Subject: Walking robot for our controller research

Hello,

We are a university group that trains walking controllers by machine learning. We need a small two-legged research robot with point feet: each leg has a driven knee and a hip driven sideways and fore and aft, no ankles, and it balances by stepping. We want two a year, one for us and one for a partner lab. The first should be walking before the winter term.

Standing with straight legs it may be 1.1 m high, and it should weigh no more than 20 kg without its tether. A landing puts 540 N on one foot. The thigh must swing at least 80° forward and 20° back, the leg 25° outward and 10° inward, and the knee must fold to 110°. Joints should reach 800°/s. With the power off, a leg must give when pushed by hand.

It works indoors on a dry, dusty floor, for several hours a day. Our tether brings 48 V at up to 30 A, Ethernet and the lead of a hand-held stop button. We expect a mean draw of about 300 W. The button must take the torque off every joint while the computer stays on. Ropes from our ceiling rail catch the robot.

Between runs it hangs on our lifting stand, which holds two round bars of 30 mm diameter, 434 mm apart, running fore and aft. They must come off for walking. People will also lift it by one side, which is 190 N. Our cameras follow the torso by 16 mm reflective balls with M4 threads.

Students do the repairs with hand tools, so we want few kinds of spare part. The price should stay near €60,000 a robot.

We assume that you have the usual lathes, mills, sheet cutting and folding, welding and plastic printing, and suppliers for castings, gears, heat treatment, plating, mouldings and circuit boards.

Regards,
Walking robots group

## Design

**1. The landing sets torque and leg length**

The knee has the hardest work. With a 310 mm thigh and a 340 mm shin, at 42° of bend the knee lies 116 mm off the line from hip to foot: 540 N × 0.116 m = 63 N m. I set 62.5 N m peak and 22.5 N m lasting for every joint.

- **Hip roll:** on one foot it holds up the torso and the lifted leg, (8.5 kg × 0.087 m + 5.3 kg × 0.213 m) × 9.81 = 18 N m with estimated masses. A landing with the leg upright asks for 540 × 0.039 = 21 N m, since the foot is 39 mm outside the axis.
- **Hip pitch:** the foot may land 62.5 / 540 = 116 mm ahead of the hip before the joint gives.

The height limit would allow legs of 750 mm. The knee's lever would grow to 134 mm and the torque to 72 N m, so the legs stay at 650 mm.

**2. Joints that a hand can push**

A small motor with a 50:1 gear would be light, but the rotor's inertia is felt multiplied by the ratio squared, for the same rotor 25 times that at 10:1. A motor without gears would need the full 62.5 N m. One planetary stage of 10:1 lies between: 2.4 N m × 10 × 0.94 = 22.6 N m. At 960°/s the motor turns at 1,600 rpm.

- **Teeth:** sun 12, planets 48, ring 108, module 0.7. At module 0.8 the ring's roots would lie at 44 mm radius, where the housing screws are.
- **Planets:** each pin carries 62.5 / (3 × 0.021) = 1.0 kN; its needle bearing is rated at 4 kN static.
- **Output:** a crossed roller bearing, 60 x 76 x 8, takes thrust and tilting in 8 mm of length.
- **Drive:** the motor draws 29 A at peak; the servo drive gives 50 A.

All six cores are alike, which serves both the spares and the price. There is no brake, so without power the robot folds into its ropes.

**3. The knee motor stays at the hip**

The motor parts alone weigh 0.65 kg. At the knee they would add 0.65 × 0.31² = 0.062 kg m² to the swinging thigh. I put the knee actuator on the hip pitch axis, outboard of the thigh, with the pitch actuator inboard.

Two rods join a crank of 26 mm radius to equal levers on the shin. They are square to the levers at 65° of bend, so at 5° and 125° they are 60° off square. Each then carries 62.5 / (2 × 0.026 × 0.5) = 2.4 kN. A single rod would carry 4.8 kN. The rods are titanium tubes, 10 mm outside and 5 mm inside, which buckle at about 4.5 kN by estimate.

**4. A hip held at both ends**

The roll actuator sits behind the hip. If it carried the hip alone, a landing below the hip would tilt its bearing with 540 × 0.082 = 44 N m. A stub in a 6803 bearing in front takes 315 N of the load and leaves 225 N at the rear. A foot 116 mm ahead of the hip raises the front share to 760 N, and one as far behind it the rear share to 670 N.

The cradle on the roll output holds the pitch housing under a cheek, by two M5 screws. Its two horns meet a pin at 17° in and 31° out. Its heel stops the thigh at 27.5° back, after a rubber buffer.

**5. Thigh, shin and foot**

The thigh is a hollow truss, 30 x 78 mm, in 7075. The rods run inside it. Its two lattices are half a bay apart, so each opens the back of the other to the cutter. The shin is a 37 mm tube. A rubber sole, crowned to 60 mm radius, rolls on the floor without an ankle.

**6. An open torso for six drives**

A closed box would keep dust out but hold the heat in. Indoors I prefer an open cage: two aluminium plates carry three drives each and spread their heat, with an 80 mm fan in front. The deck stands on two struts above the pelvis, which leaves room for the hip cables to loop.

The 30 mm bars slide out of slit nylon collars on the cage. The top ring carries six tracking balls, and its taped side rails are handholds.

**7. Stop and cables**

One contact of the stop button opens the drives' torque-off inputs, the other the 48 V switch. Computer and drive logic are fed ahead of it and stay on. Each motor cable runs unbroken to its drive, is tied at the core and hangs in a free loop if the hip moves its motor. None crosses the knee.

**Making, at two robots a year**

Castings would need patterns for a handful of pieces, so the structure is cut from stock. The roll mount, cradle, pitch housing and strut each serve both sides.

- **Milled, 7075:** thighs, shin heads, cranks, cradles, roll mounts, front arms. Inside corners take the cutter's radius.
- **Milled, 6061:** pelvis, struts, pitch housings and their rings.
- **Turned, most then milled or drilled:** motor and bearing housings, rear covers, cages, hubs, carriers, shin tubes, foot cores, stubs, magnet holders, carry bars, and knee axles with their spacers and caps. Seats that must run true are turned together where the shape allows.
- **Gears:** suns and planets hobbed and case-hardened; rings broached in heat-treated tube.
- **Cut plate and sheet:** deck, top ring, side frames, drive plates, carrier plates, retainers and end caps.
- **Titanium tube, turned:** rods and lock nuts.
- **Nylon powder:** bar clamps, fan stand, button holder, cable grips.
- **Rubber and foam:** soles moulded; buffers and bumpers cut from sheet.
- **Bought:** motors, bearings, rod ends, drives, computer, converter, inertial sensor, fan, plugs and fasteners. A circuit board supplier makes the encoder and power boards.

**Assembly and service**

1. Build the six cores: rotor and stator, rear cover and encoder, then gears and output bearing. Add cages, or pitch housings.
2. Build the deck with drives, boards, frames and top ring; screw it to the pelvis.
3. Join each hip on the bench, lift it into the pelvis from below, dowel and screw it.
4. Bolt on the thigh, then the knee actuator with its crank and upper rod ends.
5. Feed the rods up the thigh with the shin head. Their right- and left-hand threads draw it into the fork. Fit axle, bearings and caps.
6. Fit shin, foot, bars and cables.

A knee actuator comes off the thigh by six cage screws once its rods are unscrewed, for which the knee axle must come out first: with its caps unscrewed and the knee bent, so that the rear rod is clear of its waist, it slides out, and the bearings stay in the fork. On the way back the two spacers are stuck to the bearings with grease before the shin head goes up.

**Check against the brief**

- **Height 1.1 m:** met, 985 mm over the tracking balls.
- **Mass 20 kg:** to be weighed. I design to 17.3 kg with the bars, but the sum of the pieces is estimated at 19.0 kg, plus about 0.8 kg of cables. At 19.8 kg the limit is too near to rely on; if the scales show more than 20 kg, the milled pieces must be lightened.
- **Landing of 540 N:** met by the knee's torque to about 42° of bend, missed beyond; there the knee gives and takes the landing over a longer way. A foot more than 116 mm ahead of or behind the hip overpowers the pitch joint, and one as far to the side of the roll axis the roll joint. The controller therefore lands a foot only where an upright force passes the hip, the knee and the roll axis by 116 mm at most; outward that is 116 − 39 = 77 mm from the leg's upright place. Real forces slant, so the field still has to be worked out for them, and steps may get shorter. The structure is to be load-tested.
- **Ranges:** met for each joint by itself: 95° forward, 25° back, 30° out, 15° in, knee to 125°. Far out and far forward together, the thigh would meet the front arm, so the controller limits that pair.
- **800°/s:** designed for 960°/s; to be tested under load.
- **Gives by hand:** to be tested.
- **48 V, 30 A, 300 W mean:** to be tested. One joint can draw 28 A for a moment, so two at once exceed the supply. The computer therefore holds the drives' summed draw, with its own, under 30 A by lowering the lifted leg's torque commands first, and the standing leg's only where that is not enough. This weakens fast moves of several joints at once, and the standing leg may then give way into the ropes. That stays open: the summed draw over a step has to be worked out, and if it passes 30 A, the group must be asked for a stronger supply.
- **Stop button:** provided; to be tested with the robot hanging.
- **Ethernet:** met, the computer has one port for the tether and one for the drives.
- **Stand:** met in size, 30 mm bars at 434 mm, removable; the nylon collars are to be tested for creep under the hanging robot.
- **Lift by one side, 190 N:** to be tested.
- **Tracking balls:** met, six on M4 screws.
- **Few spares:** met, one kind of core for six joints; of the made pieces, only the thighs and front arms differ from left to right.
- **Repairs with hand tools:** met for screwed units; missed inside the cores, which have pressed and bonded fits, for the bearings of pitch housing and knee, the rod pins, the roll stops' pins and the hips' dowels, which are pressed, and for the soles, which are bonded. A bonded knee axle would also shut students off from the rods and the knee actuator, so it slides in and its screwed caps clamp it; it is to be tested for fretting. I stock the pressed and bonded units ready-built: core, pitch housing, roll mount, cradle, thigh, crank, shin head and foot, which makes the spares dearer. A hip comes down only once its three dowels are driven out, so the room for a punch must be checked.
- **Dust, several hours a day:** to be tested; the motors are covered but not sealed, and the electronics stand open, so their boards must be coated, which isn't in the model yet.
- **Catch ropes:** to be tested; they are tied to the cage's side frames.
- **Two a year, first before winter:** served by stock material and catalogue parts; the sole is the only moulding. The date isn't shown until suppliers name delivery times for motors and gears.
- **€60,000:** not costed. Like cores, shared left and right pieces and the absence of castings serve it, but the parts list has to be priced.

Other weak spots: the roll stops and the knee's straight stop have no buffer, so the controller must brake the leg first. With the torque off it can't, nor can it keep the thigh, which has no forward stop, off the front arm. Buffers, also where the thigh meets the front arm, and a forward stop must be added. The encoders read the rotors, so at each start every joint must move gently to its stop to find which turn its rotor is in.

Open points, none of them in the model that follows:

- **Hold up its release:** those buffers and the forward stop, the room for a punch at the hips' dowels, the price, the summed draw, the fretting test of the knee axle, and the landing field under slanting forces, since too narrow a field would call for stronger joints.
- **Can follow, but before the first steps:** the coating of the boards and the test of the current limit.

design.py (build123d, millimetres) builds the pieces and their assembly, and ends with product, the parts list, where each made piece names the folder of its shop programs. Its other words: bodies: what moves as one, the first standing still; joins: how the copies of a body hold; joints: a tree, each at 0 in the pose drawn; stops: copies that meet at the end of a range; loops: pins that close a linkage; couples: gears, screws, belts and cables; cables: drawn only; order: each copy with the way it comes from, and how far; show: about six seconds of the product at work; bends: pressed aside as the other moves; yearly: how many are made in a year; spec: the ratings, loads, sizes and flows of such a product; drives: what moves each axis; balances: it walks, flies, swims or balances; tolerances: datums, sizes and fits that matter, by piece. Part 1 of 4:

FILE: design.py
"""Point-foot biped: two legs of three axes each, six like 10:1 planetary actuators, an open electronics cage."""
import functools
import math

from build123d import *


# ---- Axes. The robot faces -y; its left leg is at +x. Heights in the torso count from the hip axes.
ROLL_X = 87  # roll axes from the middle
LEG_X = 126  # leg planes from the middle
THIGH = 310  # hip to knee
SHIN = 340  # knee to sole
SIDES = {"left": 1, "right": -1}
POSE = {"left": {"roll": -1, "pitch": 37, "knee": 65}, "right": {"roll": -3, "pitch": 18, "knee": 25}}
RANGE = {"roll": (-15, 30), "pitch": (-25, 95), "knee": (5, 125)}  # the controller's limits: outward, forward and bent count as plus, and pitch is 60 each side of a crouch
ROLL_STOPS, PITCH_STOP, KNEE_STOPS = (-17, 31), -27.5, (-3, 125.7)  # metal stops just beyond the limits
# Each range is free by itself; far out and far forward at once, the thigh would meet the front arm, so the controller limits that pair

RATED_TORQUE, PEAK_TORQUE, TOP_SPEED = 22.5, 62.5, 960  # N m and degrees a second at each joint
ROLL_CORE_ANGLE, PITCH_CORE_ANGLE, KNEE_CORE_ANGLE = {"left": 0, "right": 180}, {"left": 330, "right": 210}, {"left": 240, "right": 300}  # how each core is turned, for its cable

# ---- Fits and threads
PLAY = 0.04  # off the shaft in a small pilot
GEAR_PLAY = 0.06  # in the large turned pilots that centre rotor and gears
CORE_PLAY = 0.1  # between a core and what carries it
PRESS = 0.03  # on the shaft in a press fit, or off the hole that takes a pin
DOWEL_D, DOWEL_HOLE, DOWEL_SLIP, DOWEL_BOND = 3, 2.98, 3.1, 3.03  # the pin, and the holes where it is pressed, slides or is bonded
CUP_FIT = 0.015  # off the bore that holds a drawn cup: N6
SEAT = 0.02  # tight or loose, between a ball bearing and aluminium, and round a ground pin
JOURNAL_FIT = 0.01  # on the ground shaft that carries one: m5
LEAD = 0.4  # lead-in chamfer
EDGE_BREAK, EDGE_ROUND = 0.3, 0.5  # on cut edges that a hand meets
PITCH = {2: 0.4, 2.5: 0.45, 3: 0.5, 4: 0.7, 5: 0.8, 6: 1.0}  # ISO 261 coarse
CLEAR = {2: 2.4, 2.5: 2.9, 3: 3.4, 4: 4.5, 5: 5.5}  # ISO 273 medium
CAP_HEAD = {2: (3.8, 1.5), 2.5: (4.5, 2), 3: (5.5, 2.5), 4: (7, 3), 5: (8.5, 4)}  # ISO 4762: head and key
SINK_D = 6.72  # ISO 10642 M3 head
B6801 = (12, 21, 5)  # ball bearings: bore, outside, width
B6803 = (17, 26, 5)
B6902 = (15, 28, 7)

# ---- Actuator
CORE_D = 95
END_RING = 3  # thickness of the ring that holds the core from behind
END_RING_BORE = 78
CAP_D, CAP_T = 82, 1
REAR_SCREW_R, FRONT_SCREW_R = 45, 44
REAR_DOWEL_ANGLE = 66.5  # two dowels pass the torque from the core to the end ring
MOTOR_D, MOTOR_STACK, MOTOR_COIL = 85, 23, 5.5  # frameless motor 85 x 23
MOTOR_GAP_D, MOTOR_GAP, MOTOR_BORE, MOTOR_RIM = 63, 0.6, 51, 2.2
MOTOR_SLOTS, MOTOR_POLES = 18, 20
STATOR_Z = 13
STATOR_SEAT_D = MOTOR_D + 0.05  # room for the bond
STATOR_END = STATOR_Z + MOTOR_STACK
ROTOR_Z, ROTOR_END = STATOR_Z - 2, STATOR_END + 2
HOUSING_Z, HOUSING_END = 5, 50.5
BARREL_R, BARREL_Z = 49.2, (14, 27, 30, 43)  # the ribbed swelling and its plain band
FLUTES, FLUTE_D, FLUTE_R = 48, 5, 50.1
COIL_ROOM_R, COIL_ROOM_Z = 41.3, 43
WALL_R, WALL_Z = 31.7, 39.5  # the wall between motor and gears, dished into the windings
GEAR_FLOOR = 44.5
PLATE_ROOM_R, PLATE_ROOM_Z = 30.2, 41
BOSS_R = 13.5
REAR_BEARING_Z, FRONT_BEARING_Z = 13, 31
SHOULDER_D = 17.6  # clears the inner rings of the rotor bearings
WAVE_HIGH = 1.2
COVER_WEB = 6.5
COVER_WINDOW_R, COVER_SPOKE_W = (21.5, 39.5), 6
BOARD_D, BOARD_T, BOARD_SEAT, BOARD_SCREW_R = 34, 1.2, 8.8, 14
WAY_ANGLE, WAY_W, WAY_R, WAY_Z = 9, 10, (11, 35), 8  # room to plug the encoder's lead in
CABLE_Y, CABLE_Z, NOTCH_W, NOTCH_Z = 7, 10.5, 8, 12.5  # where the leads leave the core, along +x
GRIP_SEATS, GRIP_SCREW_Z, GRIP_Y, GRIP_Z = ((50.5, -5), (48.2, 15)), 10, (-8, 17.5), (7, 16)  # the cable grip's foot, and x and y under its screw heads
GRIP_WALL, GRIP_END, GRIP_LIP = 1.5, 62, 1.5
SHAFT_Z, SEAT_D, NECK_D, NECK_BLEND = 13, 14, 7, 1
SHAFT_BORE, SHAFT_BORE_END = 8, FRONT_BEARING_Z  # the shaft is hollow as far as its front bearing
MAGNET, MAGNET_Z, HOLDER_D, HOLDER_BORE, HOLDER_END, BOND = (6, 2.5), 11, 11, 9, 17, 0.05  # the holder keeps the magnet clear of the steel shaft: 80 mT at the sensor
HUB_Z, HUB_END, HUB_BOSS_R, HUB_RIM_R, SPOKE_W = 19, 29, 10, 24, 3
KEY, KEY_L, KEY_DEEP, KEYWAY_DEEP = 3, 8, 1.8, 1.4  # DIN 6885 A
MODULE, SUN_TEETH, PLANET_TEETH, RING_TEETH, SHIFT, BACKLASH = 0.7, 12, 48, 108, 0.3, 0.04
RATIO = 1 + RING_TEETH / SUN_TEETH
ORBIT = MODULE * (SUN_TEETH + PLANET_TEETH) / 2
SUN_TIP = MODULE * (SUN_TEETH / 2 + 1 + SHIFT)
PLANET_TIP = MODULE * (PLANET_TEETH / 2 + 1 - SHIFT)
RING_TIP, RING_ROOT = 37, MODULE * (RING_TEETH / 2 + 1.25 - SHIFT)
GEAR_Z, GEAR_END = 45, 54
NEEDLE = (8, 12, 10)  # HK0810: its static rating of 4 kN is four times what a planet carries at peak torque
PLANET_W, PLANET_HUB_R, PLANET_HUB = 8, 8, 1.35  # the hub stands out from each face
PLANET_RIM_R, PLANET_WEB, PLANET_HOLE_D = 13.8, 2, 4.5
HUB_ROOM, HUB_ROOM_D = 1, 18
PLATE_Z = GEAR_Z - HUB_ROOM
RING_PILOT_D, RING_FLANGE = 82, 2
PLATE_T, PLATE_D, PLATE_BORE = 2.5, 59, 28
POST_R, POST_D = 25, 8
PLANET_PIN_D, PLANET_PIN_L, PLANET_PIN_SLIP = NEEDLE[0], 28, 8.1  # the pins stand out of the output face and clock what it drives
PIN_D, STOP_PIN_L = 6, 16  # of the rods and the roll stop
ROLLER_BEARING = (60, 76, 8)
ROLLER_Z = 56
OUTPUT_Z = ROLLER_Z + ROLLER_BEARING[2]
NIP = 0.05  # the bearing's inner ring stands proud of its seat, which is turned to its measured width, so that it is clamped
OUTER_NIP = 0.12  # the outer ring stands proud by more than its width scatters, and the thin retainer springs
OUTPUT_D, OUTPUT_PILOT_D, OUTPUT_GRIP = 65, 26, 8
OUTPUT_SCREW_ANGLES = (35, 90, 145)  # and opposite: the heads go in past the rod ends of a finished knee crank
RIM_SLOT_DEEP, RIM_POCKET_DEEP = 13, 8
RETAINER_T, RETAINER_BORE = 2.5, 71
CAGE_D, CAGE_BORE, CAGE_L = 105, 99.4, 60
LUG_R, LUG_D, LUG_BLEND, CAGE_LUG_T = 56, 8, 4.5, 5
WINDOW_W, WINDOW_Z = 41, (6, 54)

# ---- Hip
PITCH_X = 36  # rear of the pitch actuator from the middle
PITCH_D, PITCH_END, PITCH_PILOT_Z, PITCH_LUG_END = 107, 70, 57, 21
PITCH_BORE = 101
FACET, FACET_W, PANEL_RECESS = 53, 42, 1.4  # flats under boss and pad
PIVOT_Z = ROLL_X - PITCH_X
PIVOT_D, PIVOT_END, PIVOT_FLOOR = 36, 62, 56
PAD_W, PAD_END, PAD_SCREW_X, PAD_SCREW_Y, PAD_THREAD, PAD_HOLLOW = 36, 64.5, 12, 59.5, 12, 13
PAD_SPIGOT_D, PAD_SPIGOT, PAD_FLOAT, CHEEK_LEAD = 18, 3, 0.6, 0.8  # the spigot centres the pitch housing across; its slot lets the screws draw the pad up against the cheek
HEEL_X, HEEL_Y = (22, 44), -45  # the rear rail of the thigh comes to lie flat on a heel of the cradle
HIP_BUFFER, HIP_BUFFER_Z, HIP_BUFFER_SUNK, HIP_BUFFER_ROOM = (16, 12, 8), -55.5, 6, 16  # rubber in the heel meets the rail 2 degrees before the metal does
ROLL_PIN_R, HORN_R, HORN_Z, HORN_BLEND = 53.5, 57, 6, 4.2  # two horns of the cradle meet a pin in the mount
HORN_FOOT_X = 30  # the back of each horn slopes out to here, so that its root is wide
VENT_W, VENT_PITCH, VENTS, VENT_Z = 4.5, 7, 7, (24, 62)
VENT_ANGLES = (30, 150, 210, 330)
HATCH_W, HATCH_Z = 36, (6, 17)
ARM_Y, ARM_T, ARM_BOSS_R, ARM_TOP_R = -70, 7, 19, 88
ARM_SCREW_R, ARM_SCREW_ANGLES = 82.5, (91, 102, 113, 124, 135)
ARM_DOWEL = (-8.5, 85)
MOUNT_DOWEL_ANGLE = 129.5  # a second dowel, with which the roll mount takes the torque
ARM_WINDOWS = ([(5, 72), (-22, 68), (-4, 15), (8, 18)], [(-28, 64), (-49, 51), (-19, 6), (-9, 12)])
STUB_SCREW_R, STUB_ANGLE = 5.7, {"left": 10, "right": 50}
MOUNT_Y, MOUNT_T = 74, 8
MOUNT_RIM_R, MOUNT_RIM_START, MOUNT_RIM_SPAN, MOUNT_BLEND = LUG_R + LUG_D / 2, 60, 120, 10  # under its bracket the ring is as wide as the lugs, and takes in three of them
ROLL_Y = MOUNT_Y + MOUNT_T + CAGE_L  # rear of the roll actuator
CRADLE_Y, CRADLE_FLAT, CHEEK_W = FACET + 0.5, 28, 42

# ---- Thigh: x points outboard from the leg plane, y to the rear, the knee is at z = -THIGH
TRUSS_X, TRUSS_Y, ROOM_X, ROOM_Y, BAR = 15, 39, 10, 32, 5
TRUSS_NODES = (-50, -97, -144, -191, -238)
TRUSS_END, TRUSS_CORNER = -246, 3.2
PANELS = ((-27, -58), (-78, -157), (-176, -241))  # X-ribbed pockets in the front and rear rails
RAIL_WINDOWS = ((-61, -75), (-160, -173))
RAIL_WINDOW_Y = ROOM_Y - 1  # the windows run on into the corners of the lattices, so that these keep no feather edge
LAND_Z = -45  # from here to its second pocket the rear rail is solid, and meets the pitch stop
RAIL_EDGE_Z, SHOULDER_BLEND = (-50, -241), 4
PANEL_X, PANEL_DEEP, RIB = 12, 5, 2.5
RAIL_HOLES = (-38, -117, -207)
HEAD_FACE = PITCH_X + OUTPUT_Z - LEG_X  # lies on the pitch carrier
HEAD_FLOOR, HEAD_ROOM_R, FLANGE_X, FLANGE_FLOOR, FLANGE_END = -13, 37, 14, 16, 26
HEAD_BOWL = ((41, -15), (47, -3), (49, 9))  # radius and x along the edges of the ribs
HEAD_FLUTE_STEP, HEAD_BORE, HEAD_RECESS_D = 15, 18, 54
BAND_X, BAND_DEEP, BAND_END_D, BAND_SPAN = (16, 24), 1, 20, 33  # sunk bands between the lugs of the flange
LUG_ANGLE = {"left": 15, "right": 45}
FORK_X, FORK_SLOT_X, FORK_SLOT_Z, FORK_POCKET = 22, 11.5, -255, 8
FORK_FRONT, FORK_REAR, FORK_BACK, FORK_TIP, FORK_EDGE = -45, 47, 22, -327, 0.8
BUFFER, BUFFER_Z, BUFFER_SUNK = (6, 20, 5), -280, 2.5  # rubber in the back of each cheek meets the folding shin before the metal does
PASSAGE_Z = -228  # the rods' way into the fork
KNEE_BEARING_X, KNEE_SCREW_R, KNEE_CAP_D, KNEE_CAP_T, KNEE_CAP_ANGLE = 12.5, 4.6, 19, 1.5, -30
KNEE_CAP_PILOT, AXLE_SHORT, AXLE_THREAD = 1, 0.2, 6.5  # the axle ends short of each cap, so that the caps clamp inner rings, spacers and shin head
WAIST_D, WAIST_W, WAIST_BLEND = 9.5, 10, 4  # the rear rod lies in the axle's waist when the knee is straight
CRANK_R, LEVER_ANGLE = 26, 25  # crank and shin levers are equal, and square to the rods at mid-range
CRANK_D, CRANK_FLANGE_T, CRANK_BOSS_D, CRANK_CHEEK, CHEEK_R, BRIDGE_Y = 67, 3, 54, -10, 7, 2
EYE_X, ROD_WAY_X, ROD_WAY = 4.6, 5, 37  # half the slot that takes a rod end; half width and length of the part where the rods pass
ROD_PIN_L, KNOCK_D = 20, 3
ROD_D, ROD_BORE, ROD_START, ROD_NECK = 10, 5, 22, (9, 42)  # a titanium rod buckles at 4.5 kN and carries 2.4 kN at most; its ends are turned down to pass the slots
ROD_FLATS, ROD_FLAT_L, LOCK_NUT_L = 8, 8, 4
ROD_END = {"bore": 6, "ball": 12.7, "wide": 9, "eye": 6.75, "head": 20, "reach": 36, "thread": 22}  # M6, ISO 12240-4

# ---- Shin: the knee is its origin
TONGUE_X, SOCKET_X, SOCKET_Y, SHIN_HEAD_END = 11, 21.5, 21, -60
SHIN_HOLLOW, SHIN_POCKET, SOCKET_CORNER, LIP_W = 16, 5, 4, 3
SHIN_BAYS = ([(-17, -25), (-2, -35), (-17, -35)], [(-17, -38), (2.5, -38), (13, -45), (-17, -45)])  # a rib parts the pocket in each side
SHIN_SCREWS = [(a * (SOCKET_X - SOCKET_CORNER), b * (SOCKET_Y - SOCKET_CORNER)) for a in (-1, 1) for b in (-1, 1)]
TUBE_D, TUBE_FLANGE_T, TUBE_BLEND = 37, 5, 2
TUBE_TOP_BORE, TUBE_BORE, TUBE_STEP = 31, 34, (-150, -156)  # the wall is thicker under the knee
FOOT_FLANGE_D, FOOT_FLANGE_T, FOOT_Z, FOOT_SCREW_R, FOOT_BLEND = 65, 8, -276, 26.5, 5
COLLAR_D, COLLAR_T, FOOT_NECK_D, FOOT_NECK = 60, 12, 36, 6
COLLAR_POCKETS, COLLAR_POCKET_DEEP = (23.5, 8.4, 44, range(45, 360, 90)), 10  # collar and flange are pocketed between their screws, face to face
FLANGE_POCKETS, FLANGE_POCKET_DEEP = (25, 7, 44, range(45, 360, 90)), 5.5
BALL_D, BALL_Z, SLEEVE_D = 42, -313, 50
SOLE_W, SOLE_CORNER, SOLE_R, SOLE_WIDEST = 53, 11, 60, -324
WRAP_T, WRAP_LAP, WRAP_TURNS = 1.2, 0.6, 5

# ---- Torso: y counts from its middle, which lies TORSO_Y behind the pitch axes
TORSO_Y = 6
PELVIS_X, PELVIS_Y, PELVIS_WALL = 128, 84, 8
PELVIS_UNDER, PELVIS_TOP, WING_TOP, WING_X, KEEL_Z, ARCH_R = 86, 91, 94, 90, 50, 76
STRUT_Y, STRUT_FRAME, STRUT_WEB, STRUT_THREAD = 50, 5, 4, 10
STRUT_CORNER, STRUT_RELIEF = 3.2, 6.5  # the openings of an end frame go deeper at the pocket's corners, so that these keep no feather edge
STRUT_FOOT_X, STRUT_HEAD_X, STRUT_SCREW_Y = (97, 123), (123, 143), (-36, 0, 36)
STRUT_FOOT_SCREW_X, STRUT_HEAD_SCREW_X, STRUT_LEAN = 118, 138, 16
STRUT_FOOT_SCREW_Y, LUG_ROOM = (-39, -28, 28, 39), (104, 22)  # the lugs of the knee actuator rise between these screws
SHEET = 5
DECK_Z, RING_Z = 176, 313
DECK_TOP = DECK_Z + SHEET
DECK_X, DECK_Y, DECK_CORNER = 181, 130, (121, 87)
RAIL_W = 28  # side rails of the top ring
EDGE_HOLES, EDGE_HOLE, EDGE_NOTCH, NOTCH_X = (-78, -68, 68, 78), (2.5, 6), (2.5, 2), (62, 81.5)
MIDDLE_HOLES, MIDDLE_NOTCHES, EDGE_TIES, FRONT_BAR = (-13, 13), (-20, -6, 6, 20), (-46, 46, 92), 15  # on the front edge of the deck
FRAME_X, FRAME_T, FRAME_Y, FRAME_POST, POST_THREAD = 171, 8, 64, 11, 10.5
DRIVE_PLATE_X, DRIVE_PLATE_Y, DRIVE_PLATE_H = 110, 95, 125
DRIVE_PLATE_SCREWS, EDGE_THREAD = (-80, 0, 80), 8
DRIVE_Y, DRIVE_Z, DRIVE_HOLES = {"knee": -72, "pitch": -30, "roll": 72}, 33, (26, 42)
MOTOR_CABLE, TETHER_LEAD, PHASE_LEAD, SUPPLY_LEAD, SIGNAL_LEAD, LINK_LEAD = 9, 10, 2.6, 3.2, 3, 1.8  # phases and supply leads are 2.5 mm2
GROMMET_X, GROMMET_HOLE, GROMMET_D, GROMMET_LIP, GROMMET_NECK = 157.5, 13, 17, 2, (11.5, 7)  # where the motor cables pass the deck
GROMMET_Y, GROMMET_SLOT, GROMMET_BRIDGE = {"knee": -56, "pitch": -6, "roll": 56}, 9.5, 24  # the plugs go up between two bridges, and the cable slides sideways into its slot
TIE_W, TIE_T, TIE_HEAD = 3.6, 1.2, (6.4, 6.2, 4.6)
CLIP_W, CLIP_T, CLIP_SCREW, CLIP_END, WASHER = 10, 1.2, 13, 18, (4.3, 9, 0.8)  # nylon P-clip; ISO 7089 M4
CLIP_SCREWS = [(95, 122), (55, -122)]  # they hold the tether's lead under the deck
BAND_W, BAND_T, BAND_BEND, BAND_END, BAND_GAP, LINER_W, LINER_T, LINER_ARC = 12, 0.8, 1.5, 19, 0.2, 14.4, 1.5, 283  # rubber-lined P-clip for a motor cable
LOOP_SCREWS = {"pitch": (124, 88, 12), "knee": (120, 65, 10)}  # x, y and slant of the clip that holds the fixed end of a cable's loop: under the deck, and on the pelvis
CLIP_SPACER = (5.3, 10, 8)  # keeps the loop off the deck
CABLE_WINDOW = [(2, 31), (21, 31), (29, 20), (29, 2), (86, 2), (86, 70), (2, 70)]  # the loop of a pitch cable rises freely through the pelvis
CONVERTER_AT, CONVERTER_HOLES = (48, 94), 54
BUTTON_AT, BUTTON_D, BUTTON_FACE, BUTTON_HIGH, BUTTON_WALL = (-72, 64), 16, -16, 15, 3
BAR_X, BAR_Z, BAR_D, BAR_Y = 217, 206, 30, (-191, 150)
BLOCK_Y, BLOCK_GAP, BLOCK_EAR, BLOCK_EAR_X, BLOCK_X, CLAMP_PITCH = 66, 1, 5, 32, 21, 28
CLAMP_SCREWS = [(x, y) for x in (-26, 26) for y in range(-2 * CLAMP_PITCH, 3 * CLAMP_PITCH, CLAMP_PITCH)]
NUT_FLATS, NUT_SUNK = 7, 3
BLOCK_TOP, BLOCK_WALL, BLOCK_RIB = 18, 2.5, 10  # the collar is hollow, and bears on the bar by a rib at each pair of screws
BLOCK_SCREWS = [(-19, 34), (19, 34), (-19, 54), (19, 54), (0, 54), (-9, 44), (9, 44)]  # y, and height over the bar
HORN_HOLES = [(-28, 66), (28, 66)]
CAP_SLOPE = ((BLOCK_X, -14), (8, -26))  # the face under the bumper
BUMPER_T, BUMPER_LOBE, BUMPER_LOBES = 5, 23, 5
MARKERS = [(-104, -121), (104, -121), *[(x, y) for x in (-50, 50) for y in (-35, 35)]]
FAN, FAN_T, FAN_PITCH, FAN_Y, FAN_Z = 80, 25, 71.5, -103, 248
FAN_FEET = [(-25, -119), (25, -119)]
POWER_AT, POWER_SIZE, POWER_HOLES, POWER_T, SPACER_L = (-40, -27.5), (120, 117), (104, 105), 1.6, 5
CAPACITOR, CAPACITOR_AT = (22, 30), [(-25, -36), (2, -36), (29, -36)]
PC_AT, PC_SIZE, PC_SCREW_Y = (68, 52.5), (36, 110, 110), (25, 80)
SOCKETS = {"Supply": {"at": (-28, 100), "flange": 38.1, "holes": 29.4, "thread": 31.8, "high": 19, "rear": 28.6, "poles": 2, "pin": 3.6, "live": False},  # MIL-DTL-5015 shells 20 and 14S
           "Stop": {"at": (24, 100), "flange": 30.2, "holes": 23, "thread": 22.2, "high": 14.3, "rear": 19, "poles": 4, "pin": 1.6, "live": True}}
SOCKET_FLANGE, SOCKET_REAR, TETHER_EYE = 3.2, 11.5, (0, 122)  # the tether hangs on the eye by its cable sock, and its plugs take no pull
OUTLETS = {f"{name} {axis}": (s * 53, y) for name, s in SIDES.items() for axis, y in (("knee", -14), ("pitch", 10), ("roll", 34))}  # plugs on the power board
BOARD_INLET, BOARD_FUSE, BOARD_LOGIC, BOARD_STOP = (28, -16), (22, 2.5), (-28, 34), (26, 50)
BOARD_12V, BOARD_FAN, BOARD_LINK = (-27, 52), (-40, 51), (40, 50)
IMU_SIZE, IMU_HOLES = (42, 57, 23), (33, 49)

UP = (Align.CENTER, Align.CENTER, Align.MIN)
DOWN = (Align.CENTER, Align.CENTER, Align.MAX)


# ---- Sketches and features that several pieces share
def polar(r, angle):
    return r * math.cos(math.radians(angle)), r * math.sin(math.radians(angle))


def circle_of(r, count, first=0):
    return [polar(r, first + 360 / count * k) for k in range(count)]


def top(z):
    return Plane.XY.offset(z)


def bottom(z):
    """Looks down; its x is x."""
    return Plane((0, 0, z), (1, 0, 0), (0, 0, -1))


def side(x):
    """Looks along +x; its coordinates are y and z."""
    return Plane.YZ.offset(x)


def front(y):
    """Looks along -y; its coordinates are x and z."""
    return Plane.XZ.offset(-y)


def radial(angle, r):
    """Looks outward from the z axis; its coordinates are across and z."""
    return Plane((*polar(r, angle), 0), (*polar(1, angle + 90), 0), (*polar(1, angle), 0))


def both_ways(cells, across=True, along=True):
    """The cells with their mirror images about the two axes."""
    found = {}
    for cell in cells:
        for a in (1, -1)[:1 + across]:
            for b in (1, -1)[:1 + along]:
                image = [(a * u, b * v) for u, v in cell]
                found[frozenset(image)] = image
    return list(found.values())


def chamfered(profile):
    """Corners of a turned profile; a third number breaks that corner by so much."""
    points = []
    for k, (r, z, *size) in enumerate(profile):
        for other in (profile[k - 1], profile[(k + 1) % len(profile)]) if size else ():
            length = math.dist((r, z), other[:2])
            points.append((r + (other[0] - r) * size[0] / length, z + (other[1] - z) * size[0] / length))
        points += [] if size else [(r, z)]
    return points


def half_section(profile):
    with BuildSketch(Plane.XZ) as section:
        with BuildLine():
            Polyline(*chamfered(profile), close=True)
        make_face()
    return section.sketch


def outline(plane, corners):
    """A polygon on a plane; a third number rounds that corner."""
    with BuildSketch(plane) as shape:
        with BuildLine():
            Polyline(*[corner[:2] for corner in corners], close=True)
        make_face()
        for u, v, *radius in corners:
            if radius:
                fillet(shape.vertices().sort_by_distance((u, v, 0))[0], radius[0])
    return shape.sketch.faces()[0]


def inset(cell, by):
    """A convex cell with each side moved inward."""
    turn = math.copysign(1, sum(a[0] * b[1] - a[1] * b[0] for a, b in zip(cell, cell[1:] + cell[:1])))
    normals = [(turn * (a[1] - b[1]) / math.dist(a, b), turn * (b[0] - a[0]) / math.dist(a, b)) for a, b in zip(cell, cell[1:] + cell[:1])]
    return [tuple(p[i] + by * (m[i] + n[i]) / (1 + m[0] * n[0] + m[1] * n[1]) for i in (0, 1)) for p, m, n in zip(cell, normals[-1:] + normals, normals)]


def lattice(plane, cells, bar, radius):
    """The windows between bars that run along the sides of the cells."""
    return [outline(plane, [(*corner, radius) for corner in inset(cell, bar / 2)]) for cell in cells]


def box_cell(u0, u1, v0, v1):
    return [(u0, v0), (u1, v0), (u1, v1), (u0, v1)]


def cross_cells(u0, u1, v0, v1):
    """The four triangles that an X leaves of a rectangle."""
    corners = box_cell(u0, u1, v0, v1)
    return [[corners[k - 1], corners[k], ((u0 + u1) / 2, (v0 + v1) / 2)] for k in range(4)]


def cut(faces, plane, depth):
    """Sinks faces into the piece, against the way that their plane looks."""
    extrude(faces, depth, dir=-plane.z_dir, mode=Mode.SUBTRACT)


def holes(plane, points, d, depth, lead=0):
    with Locations(plane), Locations(*points):
        Cylinder(d / 2, depth, align=DOWN, mode=Mode.SUBTRACT)
        if lead:
            Cone(d / 2, d / 2 + lead, lead, align=DOWN, mode=Mode.SUBTRACT)


def tapped(plane, points, d, depth):
    """Blind threads, with the drilled room under them."""
    holes(plane, points, d, depth)
    holes(plane, points, d - PITCH[d], depth + 2 * PITCH[d])


def arc_slots(plane, r, width, span, angles):
    """Curved slots that lighten a rim between its screws."""
    with BuildSketch(plane) as slots:
        for angle in angles:
            SlotArc(Edge.make_circle(r, start_angle=angle - span / 2, end_angle=angle + span / 2), width)
    return slots.sketch


def spoked(plane, inner, outer, count, width):
    """The windows between the spokes of a wheel; the first spoke lies along x."""
    with BuildSketch(plane) as windows:
        Circle(outer)
        Circle(inner, mode=Mode.SUBTRACT)
        with PolarLocations(outer, count):
            Rectangle(2 * outer, width, mode=Mode.SUBTRACT)
        fillet(windows.vertices(), 3.2)
    return windows.sketch


def lugged(plane, d, first):
    """A round flange with six screw lugs."""
    with BuildSketch(plane) as flange:
        Circle(d / 2)
        with Locations(*circle_of(LUG_R, 6, first)):
            Circle(LUG_D / 2)
        roots = [v for v in flange.vertices() if abs(math.hypot(v.X, v.Y) - d / 2) < 0.01 and any(math.dist((v.X, v.Y), p) < LUG_D / 2 + 0.01 for p in circle_of(LUG_R, 6, first))]
        fillet(roots, LUG_BLEND)
    return flange.sketch


def tooth_flanks(teeth, shift, inner, outer, thicker):
    """Three points on each flank of every involute tooth, 20 degrees; the first tooth points along +x."""
    pitch_r, pressure = MODULE * teeth / 2, math.radians(20)
    base_r = pitch_r * math.cos(pressure)
    half = (MODULE * (math.pi / 2 + 2 * shift * math.tan(pressure)) + thicker) / (2 * pitch_r) + math.tan(pressure) - pressure
    start = max(inner, base_r)
    flank = [(r, math.degrees(half - math.tan(math.acos(base_r / r)) + math.acos(base_r / r))) for r in (start, 0.6 * start + 0.4 * outer, outer)]
    return [[polar(r, 360 * k / teeth + way * angle) for way in (-1, 1) for r, angle in flank[::-way]] for k in range(teeth)]


def gear(plane, teeth, shift, inner, outer, thicker):
    edges, corners = [], []
    for points in tooth_flanks(teeth, shift, inner, outer, thicker):
        feet = [Vector(p) * inner / math.hypot(*p) for p in (points[0], points[5])]
        edges += [Edge.make_three_point_arc(*points[:3]), Edge.make_line(points[2], points[3]), Edge.make_three_point_arc(*points[3:])]
        edges += [Edge.make_line(foot, p) for foot, p in zip(feet, (points[0], points[5])) if (foot - Vector(p)).length > 0.001]
        corners.append(feet)
    edges += [Edge.make_line(a[1], b[0]) for a, b in zip(corners, corners[1:] + corners[:1])]
    return plane * Face(Wire(edges))


# ---- Actuator
CORE_R, CORE_FIT_R = CORE_D / 2, (CORE_D - CORE_PLAY) / 2
FRONT_SCREWS, REAR_SCREWS = circle_of(FRONT_SCREW_R, 6, 30), circle_of(REAR_SCREW_R, 6)
RING_DOWEL, REAR_DOWELS = [(FRONT_SCREW_R, 0)], circle_of(REAR_SCREW_R, 2, REAR_DOWEL_ANGLE)
PINS, POSTS = circle_of(ORBIT, 3), circle_of(POST_R, 3, 60)
OUTPUT_SCREWS = [screw for angle in OUTPUT_SCREW_ANGLES for screw in circle_of(ORBIT, 2, angle)]
BOARD_SCREWS = circle_of(BOARD_SCREW_R, 2, 90 + WAY_ANGLE)
RIM_SLOTS, REAR_SLOTS = (FRONT_SCREW_R + 0.4, 4.2, 42, range(60, 360, 60)), (REAR_SCREW_R, 3, 34, range(90, 360, 60))
RING_FACE = HOUSING_END + RING_FLANGE
FRONT_SEAT_R = (B6801[1] + SEAT) / 2  # the front bearing slides in and is bonded
HOUSING_BLANK = [(SHOULDER_D / 2, FRONT_BEARING_Z + B6801[2]), (FRONT_SEAT_R, FRONT_BEARING_Z + B6801[2]), (FRONT_SEAT_R, FRONT_BEARING_Z, LEAD), (BOSS_R, FRONT_BEARING_Z), (BOSS_R, WALL_Z),
                 (WALL_R, WALL_Z), (WALL_R, COIL_ROOM_Z), (COIL_ROOM_R, COIL_ROOM_Z), (COIL_ROOM_R, STATOR_END), (STATOR_SEAT_D / 2, STATOR_END),
                 (STATOR_SEAT_D / 2, HOUSING_Z, LEAD), (CORE_R, HOUSING_Z), *zip((CORE_R, BARREL_R, BARREL_R, CORE_R), BARREL_Z), (CORE_R, HOUSING_END),
                 (RING_PILOT_D / 2, HOUSING_END, LEAD), (RING_PILOT_D / 2, GEAR_FLOOR), (PLATE_ROOM_R, GEAR_FLOOR), (PLATE_ROOM_R, PLATE_ROOM_Z), (SHOULDER_D / 2, PLATE_ROOM_Z)]


def lead_notch(start, z):
    with Locations((start, CABLE_Y, 0)):
        Box(CORE_R, NOTCH_W, z, align=(Align.MIN, Align.CENTER, Align.MIN), mode=Mode.SUBTRACT)


def make_motor_housing():
    with BuildPart() as housing:
        revolve(half_section(HOUSING_BLANK), Axis.Z)
        flutes = circle_of(FLUTE_R, FLUTES)
        holes(top(BARREL_Z[1]), flutes, FLUTE_D, BARREL_Z[1])  # two rows of cooling ribs
        holes(bottom(BARREL_Z[2]), flutes, FLUTE_D, BARREL_Z[1])
        lead_notch(WALL_R, NOTCH_Z)
        holes(side(CORE_R), [(y, GRIP_SCREW_Z) for _, y in GRIP_SEATS], 2, CORE_R - WALL_R)
        tapped(bottom(HOUSING_Z), REAR_SCREWS, 3, 8)
        holes(bottom(HOUSING_Z), [(x, -y) for x, y in REAR_DOWELS], DOWEL_BOND, 5)
        tapped(top(HOUSING_END), FRONT_SCREWS, 3, 10)
        holes(top(HOUSING_END), RING_DOWEL, DOWEL_HOLE, 4)
        cut(arc_slots(top(HOUSING_END), *RIM_SLOTS), Plane.XY, RIM_SLOT_DEEP)
        cut(arc_slots(top(HOUSING_Z + RIM_SLOT_DEEP), *REAR_SLOTS), Plane.XY, RIM_SLOT_DEEP)
    return housing.part


COVER = [(BOARD_D / 2 + 0.5, END_RING + CAP_T), (CAP_D / 2, END_RING + CAP_T), (CAP_D / 2, END_RING), (CORE_FIT_R, END_RING, LEAD), (CORE_FIT_R, HOUSING_Z),
         ((STATOR_SEAT_D - GEAR_PLAY) / 2, HOUSING_Z), ((STATOR_SEAT_D - GEAR_PLAY) / 2, COVER_WEB, LEAD), (20, COVER_WEB), (20, 11.5), (17, 11.5), (17, 15), (BOSS_R, 15), (BOSS_R, REAR_BEARING_Z + B6801[2]),
         ((B6801[1] + SEAT) / 2, REAR_BEARING_Z + B6801[2], LEAD), ((B6801[1] + SEAT) / 2, REAR_BEARING_Z - WAVE_HIGH), (SHOULDER_D / 2, REAR_BEARING_Z - WAVE_HIGH),
         (SHOULDER_D / 2, BOARD_SEAT + 0.4), (11.5, BOARD_SEAT + 0.4), (11.5, BOARD_SEAT), (BOARD_D / 2 + 0.5, BOARD_SEAT)]


def make_rear_cover():
    with BuildPart() as cover:
        revolve(half_section(COVER), Axis.Z)
        holes(top(COVER_WEB), REAR_SCREWS + REAR_DOWELS, CLEAR[3], COVER_WEB)
        cut(spoked(Plane.XY.rotated((0, 0, WAY_ANGLE + 30)).offset(COVER_WEB), *COVER_WINDOW_R, 6, COVER_SPOKE_W), Plane.XY, COVER_WEB)
        with BuildSketch(top(END_RING)):  # the way of the encoder's plug and lead
            with Locations(polar(sum(WAY_R) / 2, WAY_ANGLE)):
                RectangleRounded(WAY_R[1] - WAY_R[0], WAY_W, 2.2, rotation=WAY_ANGLE)
        extrude(amount=WAY_Z - END_RING, mode=Mode.SUBTRACT)
        lead_notch(WAY_R[1] - NOTCH_W / 2, COVER_WEB)  # the leads fold back into it while the cage slides on
        tapped(bottom(BOARD_SEAT), [(x, -y) for x, y in BOARD_SCREWS], 2, 4.5)
    return cover.part


def make_end_cap():
    """Lies in the rear cover, under the end ring."""
    with BuildPart() as cap:
        Cylinder(CAP_D / 2 - 0.2, CAP_T, align=UP)
    return cap.part


GRIP_R = MOTOR_CABLE / 2 + GRIP_WALL
GRIP_TIE_X = GRIP_END - GRIP_LIP - TIE_W / 2


def make_cable_grip():
    """Screwed to the core over the notch; the cable's sleeve is tied into its trough, so that the leads inside take no pull."""
    (high, _), (low, _) = GRIP_SEATS
    with BuildPart() as grip:
        extrude(outline(top(GRIP_Z[0]), [(WALL_R, GRIP_Y[0]), (high, GRIP_Y[0], 1), (high, CABLE_Y + GRIP_R), (low, CABLE_Y + GRIP_R), (low, GRIP_Y[1]), (WALL_R, GRIP_Y[1])]), GRIP_Z[1] - GRIP_Z[0], dir=(0, 0, 1))
        for start, r in ((WALL_R, GRIP_R), (GRIP_END - GRIP_LIP, GRIP_R + 1)):
            with BuildSketch(side(start)):
                with Locations((CABLE_Y, CABLE_Z)):
                    Circle(r)
                    Rectangle(2 * r, r, align=(Align.CENTER, Align.MAX), mode=Mode.SUBTRACT)
            extrude(amount=GRIP_END - start)
        with BuildSketch(side(0)):
            with Locations((CABLE_Y, CABLE_Z - MOTOR_CABLE)):
                SlotCenterToCenter(2 * MOTOR_CABLE, MOTOR_CABLE, rotation=90)
        extrude(amount=GRIP_END, mode=Mode.SUBTRACT)
        revolve(half_section([(0, 0), (CORE_R, 0), (CORE_R, BARREL_Z[0]), (BARREL_R, BARREL_Z[1]), (0, BARREL_Z[1])]), Axis.Z, mode=Mode.SUBTRACT)
        holes(side(high), [(y, GRIP_SCREW_Z) for _, y in GRIP_SEATS], CLEAR[2], high)
    return grip.part


def make_encoder_board():
    with BuildPart() as board:
        Cylinder(BOARD_D / 2, BOARD_T, align=UP)
        holes(top(BOARD_T), circle_of(BOARD_SCREW_R, 2, 90), 2.2, BOARD_T)
    return board.part


JOURNAL_R, SEAT_R = (B6801[0] + JOURNAL_FIT) / 2, (SEAT_D + PRESS) / 2
NECK_Z = FRONT_BEARING_Z + B6801[2] + 0.5
SHAFT = [(0, SHAFT_BORE_END), (SHAFT_BORE / 2, SHAFT_BORE_END, 0.5), (SHAFT_BORE / 2, HOLDER_END + 0.5), (HOLDER_BORE / 2, HOLDER_END), (HOLDER_BORE / 2, SHAFT_Z, 0.3), (JOURNAL_R, SHAFT_Z, LEAD),
         (JOURNAL_R, REAR_BEARING_Z + B6801[2]), (SEAT_R, REAR_BEARING_Z + B6801[2], 0.3), (SEAT_R, HUB_END), (8.5, HUB_END),
         (8.5, FRONT_BEARING_Z - 0.5), (7, FRONT_BEARING_Z - 0.5), (7, FRONT_BEARING_Z), (JOURNAL_R, FRONT_BEARING_Z), (JOURNAL_R, NECK_Z, LEAD),
         (NECK_D / 2, NECK_Z), (NECK_D / 2, GEAR_Z), (0, GEAR_Z)]  # the neck gives the hob its run-out


def make_sun_shaft():
    with BuildPart() as shaft:
        revolve(half_section(SHAFT), Axis.Z)
        fillet([e for e in shaft.edges().filter_by(GeomType.CIRCLE) if e.radius == NECK_D / 2 and e.arc_center.Z < GEAR_Z - 1], NECK_BLEND)
        extrude(gear(top(GEAR_Z), SUN_TEETH, SHIFT, SUN_TIP - 2.25 * MODULE, SUN_TIP, -BACKLASH), GEAR_END - GEAR_Z, dir=(0, 0, 1))
        with BuildSketch(radial(0, SEAT_D / 2 - KEY_DEEP)):
            with Locations((0, (HUB_Z + HUB_END) / 2)):
                SlotOverall(KEY_L, KEY, rotation=90)
        extrude(amount=KEY, mode=Mode.SUBTRACT)
    return shaft.part


MAGNET_HOLDER = [(0, MAGNET_Z + MAGNET[1]), ((MAGNET[0] + BOND) / 2, MAGNET_Z + MAGNET[1]), ((MAGNET[0] + BOND) / 2, MAGNET_Z, 0.3), (HOLDER_D / 2, MAGNET_Z, 0.3), (HOLDER_D / 2, SHAFT_Z),
                 ((HOLDER_BORE - BOND) / 2, SHAFT_Z), ((HOLDER_BORE - BOND) / 2, HOLDER_END, LEAD), (0, HOLDER_END)]


def make_magnet_holder():
    with BuildPart() as holder:
        revolve(half_section(MAGNET_HOLDER), Axis.Z)
    return holder.part


HUB = [(SEAT_D / 2, HUB_Z, LEAD), (HUB_RIM_R, HUB_Z), (HUB_RIM_R, ROTOR_Z - 1), (27, ROTOR_Z - 1), (27, ROTOR_Z), ((MOTOR_BORE - PLAY) / 2, ROTOR_Z),
       ((MOTOR_BORE - PLAY) / 2, HUB_END, LEAD), (SEAT_D / 2, HUB_END, 0.6)]


def make_rotor_hub():
    with BuildPart() as hub:
        revolve(half_section(HUB), Axis.Z)
        cut(spoked(top(HUB_END), HUB_BOSS_R, HUB_RIM_R - 0.5, 5, SPOKE_W), Plane.XY, HUB_END - HUB_Z)
        Box(SEAT_D / 2 + KEYWAY_DEEP, KEY, ROTOR_END, align=(Align.MIN, Align.CENTER, Align.MIN), mode=Mode.SUBTRACT)
    return hub.part


PLANET_BORE = NEEDLE[1] - CUP_FIT
PLANET = [(PLANET_BORE / 2, -PLANET_HUB, 0.3), (PLANET_HUB_R, -PLANET_HUB), (PLANET_HUB_R, 0), (PLANET_TIP + 1, 0), (PLANET_TIP + 1, PLANET_W), (PLANET_HUB_R, PLANET_W),
          (PLANET_HUB_R, PLANET_W + PLANET_HUB), (PLANET_BORE / 2, PLANET_W + PLANET_HUB, 0.3)]


def make_planet_gear():
    with BuildPart() as planet:
        extrude(gear(top(-2), PLANET_TEETH, -SHIFT, PLANET_TIP - 2.25 * MODULE, PLANET_TIP, -BACKLASH), PLANET_W + 4, dir=(0, 0, 1))
        revolve(half_section(PLANET), Axis.Z, mode=Mode.INTERSECT)
        with BuildSketch(Plane.XY, top((PLANET_W + PLANET_WEB) / 2)):  # a thin web between hub and rim
            Circle(PLANET_RIM_R)
            Circle(PLANET_HUB_R, mode=Mode.SUBTRACT)
        extrude(amount=(PLANET_W - PLANET_WEB) / 2, mode=Mode.SUBTRACT)
        fillet([e for e in planet.edges().filter_by(GeomType.CIRCLE) if abs(e.arc_center.Z - PLANET_W / 2) < PLANET_WEB / 2 + 0.01], 0.5)
        holes(top(PLANET_W), circle_of((PLANET_HUB_R + PLANET_RIM_R) / 2, 6), PLANET_HOLE_D, PLANET_W)
    return planet.part


RING_FIT_R = (RING_PILOT_D - GEAR_PLAY) / 2
RING = [(RING_TIP - 0.1, GEAR_Z), (RING_FIT_R, GEAR_Z, LEAD), (RING_FIT_R, HOUSING_END), (CORE_FIT_R, HOUSING_END), (CORE_FIT_R, RING_FACE), (RING_FIT_R, RING_FACE),
        (RING_FIT_R, GEAR_END, LEAD), (RING_TIP - 0.1, GEAR_END)]


def make_ring_gear():
    with BuildPart() as ring:
        revolve(half_section(RING), Axis.Z)
        cut(gear(top(GEAR_END), RING_TEETH, -SHIFT, RING_TIP, RING_ROOT, BACKLASH), Plane.XY, GEAR_END - GEAR_Z)
        holes(top(RING_FACE), FRONT_SCREWS, CLEAR[3], RING_FLANGE)
        holes(top(RING_FACE), RING_DOWEL, DOWEL_SLIP, RING_FLANGE)
        cut(arc_slots(top(RING_FACE), *RIM_SLOTS), Plane.XY, RING_FLANGE)
    return ring.part


CARRIER = [(0, GEAR_END + 1), (6, GEAR_END + 1), (6, GEAR_END), (OUTPUT_D / 2, GEAR_END), (OUTPUT_D / 2, ROLLER_Z), (ROLLER_BEARING[0] / 2, ROLLER_Z),
           (ROLLER_BEARING[0] / 2, OUTPUT_Z - NIP, LEAD), (OUTPUT_PILOT_D / 2, OUTPUT_Z - NIP, LEAD), (OUTPUT_PILOT_D / 2, GEAR_END + 3), (0, GEAR_END + 3)]


def make_carrier():
    with BuildPart() as carrier:
        revolve(half_section(CARRIER), Axis.Z)
        with Locations(top(PLATE_Z)), Locations(*POSTS):
            Cylinder(POST_D / 2, GEAR_END - PLATE_Z, align=UP)
        holes(bottom(GEAR_END), PINS, HUB_ROOM_D, HUB_ROOM)
        holes(top(OUTPUT_Z), PINS, PLANET_PIN_D - PRESS, OUTPUT_Z - GEAR_END)
        holes(top(OUTPUT_Z), OUTPUT_SCREWS, 5, OUTPUT_Z - GEAR_END)
        tapped(bottom(PLATE_Z), POSTS, 3, 8.5)
    return carrier.part


def make_carrier_plate():
    with BuildPart() as plate:
        with BuildSketch():
            Circle(PLATE_D / 2)
            Circle(PLATE_BORE / 2, mode=Mode.SUBTRACT)
        extrude(amount=PLATE_T)
        holes(top(PLATE_T), PINS, PLANET_PIN_D + 0.03, PLATE_T)
        holes(top(PLATE_T), POSTS, CLEAR[3], PLATE_T, (SINK_D - CLEAR[3]) / 2)
    return plate.part

BEARING_HOUSING = [(RING_PILOT_D / 2, RING_FACE, LEAD), (CORE_FIT_R, RING_FACE), (CORE_FIT_R, OUTPUT_Z - OUTER_NIP, LEAD), (ROLLER_BEARING[1] / 2, OUTPUT_Z - OUTER_NIP, LEAD),
                   (ROLLER_BEARING[1] / 2, ROLLER_Z), (RETAINER_BORE / 2, ROLLER_Z), (RETAINER_BORE / 2, GEAR_END + 0.3), (RING_PILOT_D / 2, GEAR_END + 0.3)]


def make_bearing_housing():
    with BuildPart() as housing:
        revolve(half_section(BEARING_HOUSING), Axis.Z)
        cut(arc_slots(top(OUTPUT_Z), FRONT_SCREW_R - 1, 6.4, 38, range(0, 360, 60)), Plane.XY, RIM_POCKET_DEEP)  # pockets in the rim
        holes(top(OUTPUT_Z), FRONT_SCREWS, CLEAR[3], OUTPUT_Z)
        holes(top(OUTPUT_Z), RING_DOWEL, DOWEL_SLIP, OUTPUT_Z)
    return housing.part


def make_bearing_retainer():
    with BuildPart() as retainer:
        with BuildSketch():
            Circle(CORE_R - 0.3)
            Circle(RETAINER_BORE / 2, mode=Mode.SUBTRACT)
        extrude(amount=RETAINER_T)
        holes(top(RETAINER_T), FRONT_SCREWS, CLEAR[3], RETAINER_T)
    return retainer.part


CAGE_LUG_Z = CAGE_L - CAGE_LUG_T
CAGE = [(END_RING_BORE / 2, 0, LEAD), (CAGE_D / 2, 0, 1), (CAGE_D / 2, CAGE_LUG_Z), (LUG_R + LUG_D / 2 + 0.5, CAGE_LUG_Z), (LUG_R + LUG_D / 2 + 0.5, CAGE_L),
        (CAGE_BORE / 2, CAGE_L), (CAGE_BORE / 2, HOUSING_Z), (CORE_R, HOUSING_Z, LEAD), (CORE_R, END_RING), (END_RING_BORE / 2, END_RING)]


def make_actuator_cage():
    with BuildPart() as cage:
        extrude(lugged(Plane.XY, CAGE_D, 0), CAGE_L)
        revolve(half_section(CAGE), Axis.Z, mode=Mode.INTERSECT)
        for k in range(6):
            plane = radial(60 * k, LUG_R)
            cut(lattice(plane, [box_cell(-WINDOW_W / 2, WINDOW_W / 2, *WINDOW_Z)], 0, 3.2), plane, 14)
        cut(arc_slots(top(END_RING), REAR_SCREW_R - 0.5, 4.4, 32, range(30, 360, 60)), Plane.XY, END_RING)
        holes(top(END_RING), REAR_SCREWS, CLEAR[3], END_RING)
        holes(top(END_RING), REAR_DOWELS, DOWEL_SLIP, END_RING)
        holes(top(CAGE_L), circle_of(LUG_R, 6), CLEAR[3], CAGE_LUG_T)
    return cage.part


# ---- Hip
ROLL_PIN = polar(ROLL_PIN_R, 90 + sum(ROLL_STOPS) / 2)
HORN_ANGLE = 90 - (ROLL_STOPS[1] - ROLL_STOPS[0]) / 2 - math.degrees(math.asin(PIN_D / 2 / ROLL_PIN_R))


def make_pitch_housing():
    """In the actuator's coordinates; the front pivot is on +y, the pad for the cradle on -y."""
    corner = math.hypot(FACET, FACET_W / 2)
    meets = polar(PITCH_D / 2, math.degrees(math.atan2(FACET, FACET_W / 2) - math.acos(PITCH_D / 2 / corner)))
    with BuildPart() as housing:
        with BuildSketch(top(END_RING)) as barrel:
            Circle(PITCH_D / 2)
            Polygon(meets, (FACET_W / 2, FACET), (-FACET_W / 2, FACET), (-meets[0], meets[1]), (-meets[0], -meets[1]), (-FACET_W / 2, -FACET), (FACET_W / 2, -FACET), (meets[0], -meets[1]), align=None)
        extrude(amount=PITCH_END - END_RING)
        with BuildSketch(top(END_RING)) as foot:
            add(barrel.sketch_local)
            with Locations(*circle_of(LUG_R, 6)):
                Circle(LUG_D / 2)
            fillet([v for v in foot.vertices() if barrel.wire().distance_to(v) < 0.001 and any(math.dist((v.X, v.Y), p) < LUG_D / 2 + 0.01 for p in circle_of(LUG_R, 6))], LUG_BLEND)
        extrude(amount=PITCH_LUG_END - END_RING)
        for angle in (90, 270):
            plane = radial(angle, FACET + 1)
            cut(outline(plane, box_cell(-FACET_W / 2, FACET_W / 2, 0, PITCH_END)), plane, 1)
            cut(lattice(plane, [box_cell(-17, 17, 8, 25)], 0, 4.2), plane, 1 + PANEL_RECESS)
        with Locations(radial(90, FACET)), Locations((0, PIVOT_Z)):
            Cylinder(PIVOT_D / 2, PIVOT_END - FACET, align=UP)
        extrude(lattice(radial(270, FACET), [box_cell(-PAD_W / 2, PAD_W / 2, PIVOT_Z - PAD_W / 2, PIVOT_Z + PAD_W / 2)], 0, 2), PAD_END - FACET, dir=(0, -1, 0))
        with Locations(radial(270, PAD_END)), Locations((0, PIVOT_Z)):
            Cylinder((PAD_SPIGOT_D - CORE_PLAY) / 2, PAD_SPIGOT, align=UP)
        chamfer(housing.edges().group_by(Axis.Y)[0], CHEEK_LEAD)
        holes(radial(270, PAD_END + PAD_SPIGOT), [(0, PIVOT_Z)], PAD_HOLLOW, PAD_END + PAD_SPIGOT - FACET)
        holes(top(PITCH_PILOT_Z), [(0, 0)], PITCH_BORE, PITCH_PILOT_Z)
        holes(bottom(PITCH_PILOT_Z), [(0, 0)], CORE_D, PITCH_END, LEAD)
        holes(radial(90, PIVOT_END), [(0, PIVOT_Z)], B6803[1] - SEAT, PIVOT_END - PIVOT_FLOOR, LEAD)
        holes(radial(90, PIVOT_END), [(0, PIVOT_Z)], B6803[1] - 3, PIVOT_END - PIVOT_FLOOR + 3)
        for angle in VENT_ANGLES:
            plane = radial(angle, PITCH_D / 2 + 1)
            with BuildSketch(plane):
                with Locations((0, sum(VENT_Z) / 2)), GridLocations(VENT_PITCH, 1, VENTS, 1):
                    SlotOverall(VENT_Z[1] - VENT_Z[0], VENT_W, rotation=90)
            extrude(amount=-14, mode=Mode.SUBTRACT)
            cut(lattice(plane, [box_cell(-HATCH_W / 2, HATCH_W / 2, *HATCH_Z)], 0, 2.2), plane, 14)
        tapped(bottom(END_RING), circle_of(LUG_R, 6), 3, 8)
        for angle in (0, 180):  # the housing is turned over for the other hip, so both sides of the pad are tapped
            way = 1 if angle else -1
            tapped(radial(angle, PAD_W / 2), [(way * PAD_SCREW_Y, PIVOT_Z + x) for x in (-PAD_SCREW_X, PAD_SCREW_X)], 5, PAD_THREAD)
    return housing.part


def make_pitch_ring():
    with BuildPart() as ring:
        extrude(lugged(Plane.XY, PITCH_D, 0), END_RING)
        with Locations(top(END_RING)):
            Cylinder((PITCH_BORE - CORE_PLAY) / 2, HOUSING_Z - END_RING, align=UP)  # enters the housing and centres the core
        holes(top(HOUSING_Z), [(0, 0)], CORE_D, HOUSING_Z - END_RING, LEAD)
        holes(top(END_RING), [(0, 0)], END_RING_BORE, END_RING)
        holes(top(END_RING), circle_of(REAR_SCREW_R, 6, 30) + circle_of(LUG_R, 6), CLEAR[3], END_RING)
        for angle in PITCH_CORE_ANGLE.values():
            holes(top(END_RING), circle_of(REAR_SCREW_R, 2, REAR_DOWEL_ANGLE + angle), DOWEL_SLIP, END_RING)
    return ring.part


CRADLE_L = ROLL_Y - OUTPUT_Z - CRADLE_Y
CRADLE_FLOOR = ROLL_Y - OUTPUT_Z - PAD_END
SPIGOT_R = (OUTPUT_PILOT_D - PLAY) / 2
CRADLE = [(0, -2), (SPIGOT_R, -2, LEAD), (SPIGOT_R, 0), (OUTPUT_D / 2, 0), (OUTPUT_D / 2, CRADLE_L), (0, CRADLE_L)]
HEEL = Plane((0, 0, ROLL_Y - OUTPUT_Z), (1, 0, 0), (0, *polar(1, 90 - PITCH_STOP))).offset(-TRUSS_Y)  # the thigh's rear face at its stop; its y is the thigh's z
HEEL_MIDDLE = sum(HEEL_X) / 2


def make_roll_cradle():
    """Lies on the roll carrier with z = 0; the pad of the pitch housing is screwed up against its cheek. It has a heel each side, so that it serves either hip"""
    with BuildPart() as cradle:
        revolve(half_section(CRADLE), Axis.Z)
        horn = [(0, 0), (*polar(HORN_R, HORN_ANGLE), 1), (*polar(HORN_R, HORN_ANGLE - 9), 3), (HORN_FOOT_X, 0)]
        heel = [(HEEL_X[0], -PAD_W / 2), (HEEL_X[0], HEEL_Y, 2), (HEEL_X[1], HEEL_Y, 2), (HEEL_X[1], -PAD_W / 2, 6), (HEEL_X[0], -2)]
        with BuildSketch(top(HORN_Z)) as star:
            Circle(OUTPUT_D / 2)
            add([outline(Plane.XY, [(s * x, *rest) for x, *rest in corners]) for corners in (horn, heel) for s in (1, -1)])
            fillet([v for v in star.vertices() if abs(math.hypot(v.X, v.Y) - OUTPUT_D / 2) < 0.01 and abs(v.Y) > 1], HORN_BLEND)
        extrude(amount=CRADLE_L - HORN_Z)
        with BuildSketch(top(CRADLE_FLOOR)):  # only the cheek and the heels stand over the floor
            Rectangle(2 * HORN_R, HORN_R, align=(Align.CENTER, Align.MIN))
            Rectangle(CHEEK_W, 2 * CRADLE_FLAT, mode=Mode.SUBTRACT)
            Rectangle(2 * HORN_R, PAD_W)
            Rectangle(2 * HEEL_X[0], HORN_R, align=(Align.CENTER, Align.MAX))
        extrude(amount=CRADLE_L, mode=Mode.SUBTRACT)
        chamfer([e for e in cradle.edges().group_by(Axis.Z)[-1] if abs(e.center().Y - PAD_W / 2) < 0.01], CHEEK_LEAD)
        extrude(lattice(HEEL, both_ways([box_cell(HEEL_X[0] - 5, HORN_R, -2 * HORN_R, 0)], along=False), 0, 1), CRADLE_L, dir=HEEL.z_dir, mode=Mode.SUBTRACT)
        with BuildSketch(HEEL):
            with Locations((0, HIP_BUFFER_Z)), GridLocations(2 * HEEL_MIDDLE, 1, 2, 1):
                RectangleRounded(HIP_BUFFER[0], HIP_BUFFER_ROOM, 2.2)
        extrude(amount=-HIP_BUFFER_SUNK, mode=Mode.SUBTRACT)
        with BuildSketch(top(CRADLE_FLOOR)):
            SlotCenterToCenter(PAD_FLOAT, PAD_SPIGOT_D, rotation=90)
        extrude(amount=-CRADLE_L, mode=Mode.SUBTRACT)
        holes(bottom(0), PINS, PLANET_PIN_SLIP, 7)
        holes(top(CRADLE_L), OUTPUT_SCREWS, CLEAR[5], CRADLE_L)
        holes(top(CRADLE_L), OUTPUT_SCREWS, 9, CRADLE_L - OUTPUT_GRIP)
        holes(front(PAD_W / 2), [(x, ROLL_Y - OUTPUT_Z - PAD_SCREW_Y) for x in (-PAD_SCREW_X, PAD_SCREW_X)], CLEAR[5], CRADLE_FLAT - PAD_W / 2)
    return cradle.part


def make_hip_buffer():
    """90 Shore A; its pocket is longer than it is, so that it has room to bulge"""
    with BuildPart() as buffer:
        with BuildSketch():
            RectangleRounded(*HIP_BUFFER[:2], 1)
        extrude(amount=HIP_BUFFER[2])
    return buffer.part


ARM_SCREWS = [polar(ARM_SCREW_R, angle) for angle in ARM_SCREW_ANGLES]
MOUNT_DOWELS = [ARM_DOWEL, polar(ARM_SCREW_R, MOUNT_DOWEL_ANGLE)]
ARM_TOP = [polar(ARM_TOP_R, angle) for angle in (84, 112, 140)]


def front_arm(name):
    """The roll axis is z, the face toward the front is z = ARM_T."""
    s = SIDES[name]
    flip = lambda points: [(s * u, v) for u, v in points]
    with BuildPart() as arm:
        with BuildSketch():
            with BuildLine():
                crown = ThreePointArc(*flip(ARM_TOP))
                boss = ThreePointArc(*flip([polar(ARM_BOSS_R, angle) for angle in (6, -70, -140)]))
                Line(crown @ 0, boss @ 0)
                Line(crown @ 1, boss @ 1)
            make_face()
        extrude(amount=ARM_T)
        cells = [flip(cell) for cell in ARM_WINDOWS]
        cut(lattice(top(ARM_T), cells, 0, 3.4), Plane.XY, 2)
        cut(lattice(top(ARM_T), cells, 3.4, 1.7), Plane.XY, ARM_T)
        holes(top(ARM_T), flip(ARM_SCREWS), 4, ARM_T)
        holes(top(ARM_T), flip([ARM_DOWEL]), DOWEL_HOLE, ARM_T)
        holes(top(ARM_T), circle_of(STUB_SCREW_R, 4, STUB_ANGLE[name]), CLEAR[3], ARM_T)
        holes(bottom(0), [(0, 0)], B6803[0], 1.5, LEAD)
    return arm.part


def make_left_front_arm():
    return front_arm("left")


def make_right_front_arm():
    return front_arm("right")


STUB_COLLAR = -ARM_Y - ARM_T - PIVOT_FLOOR - B6803[2]
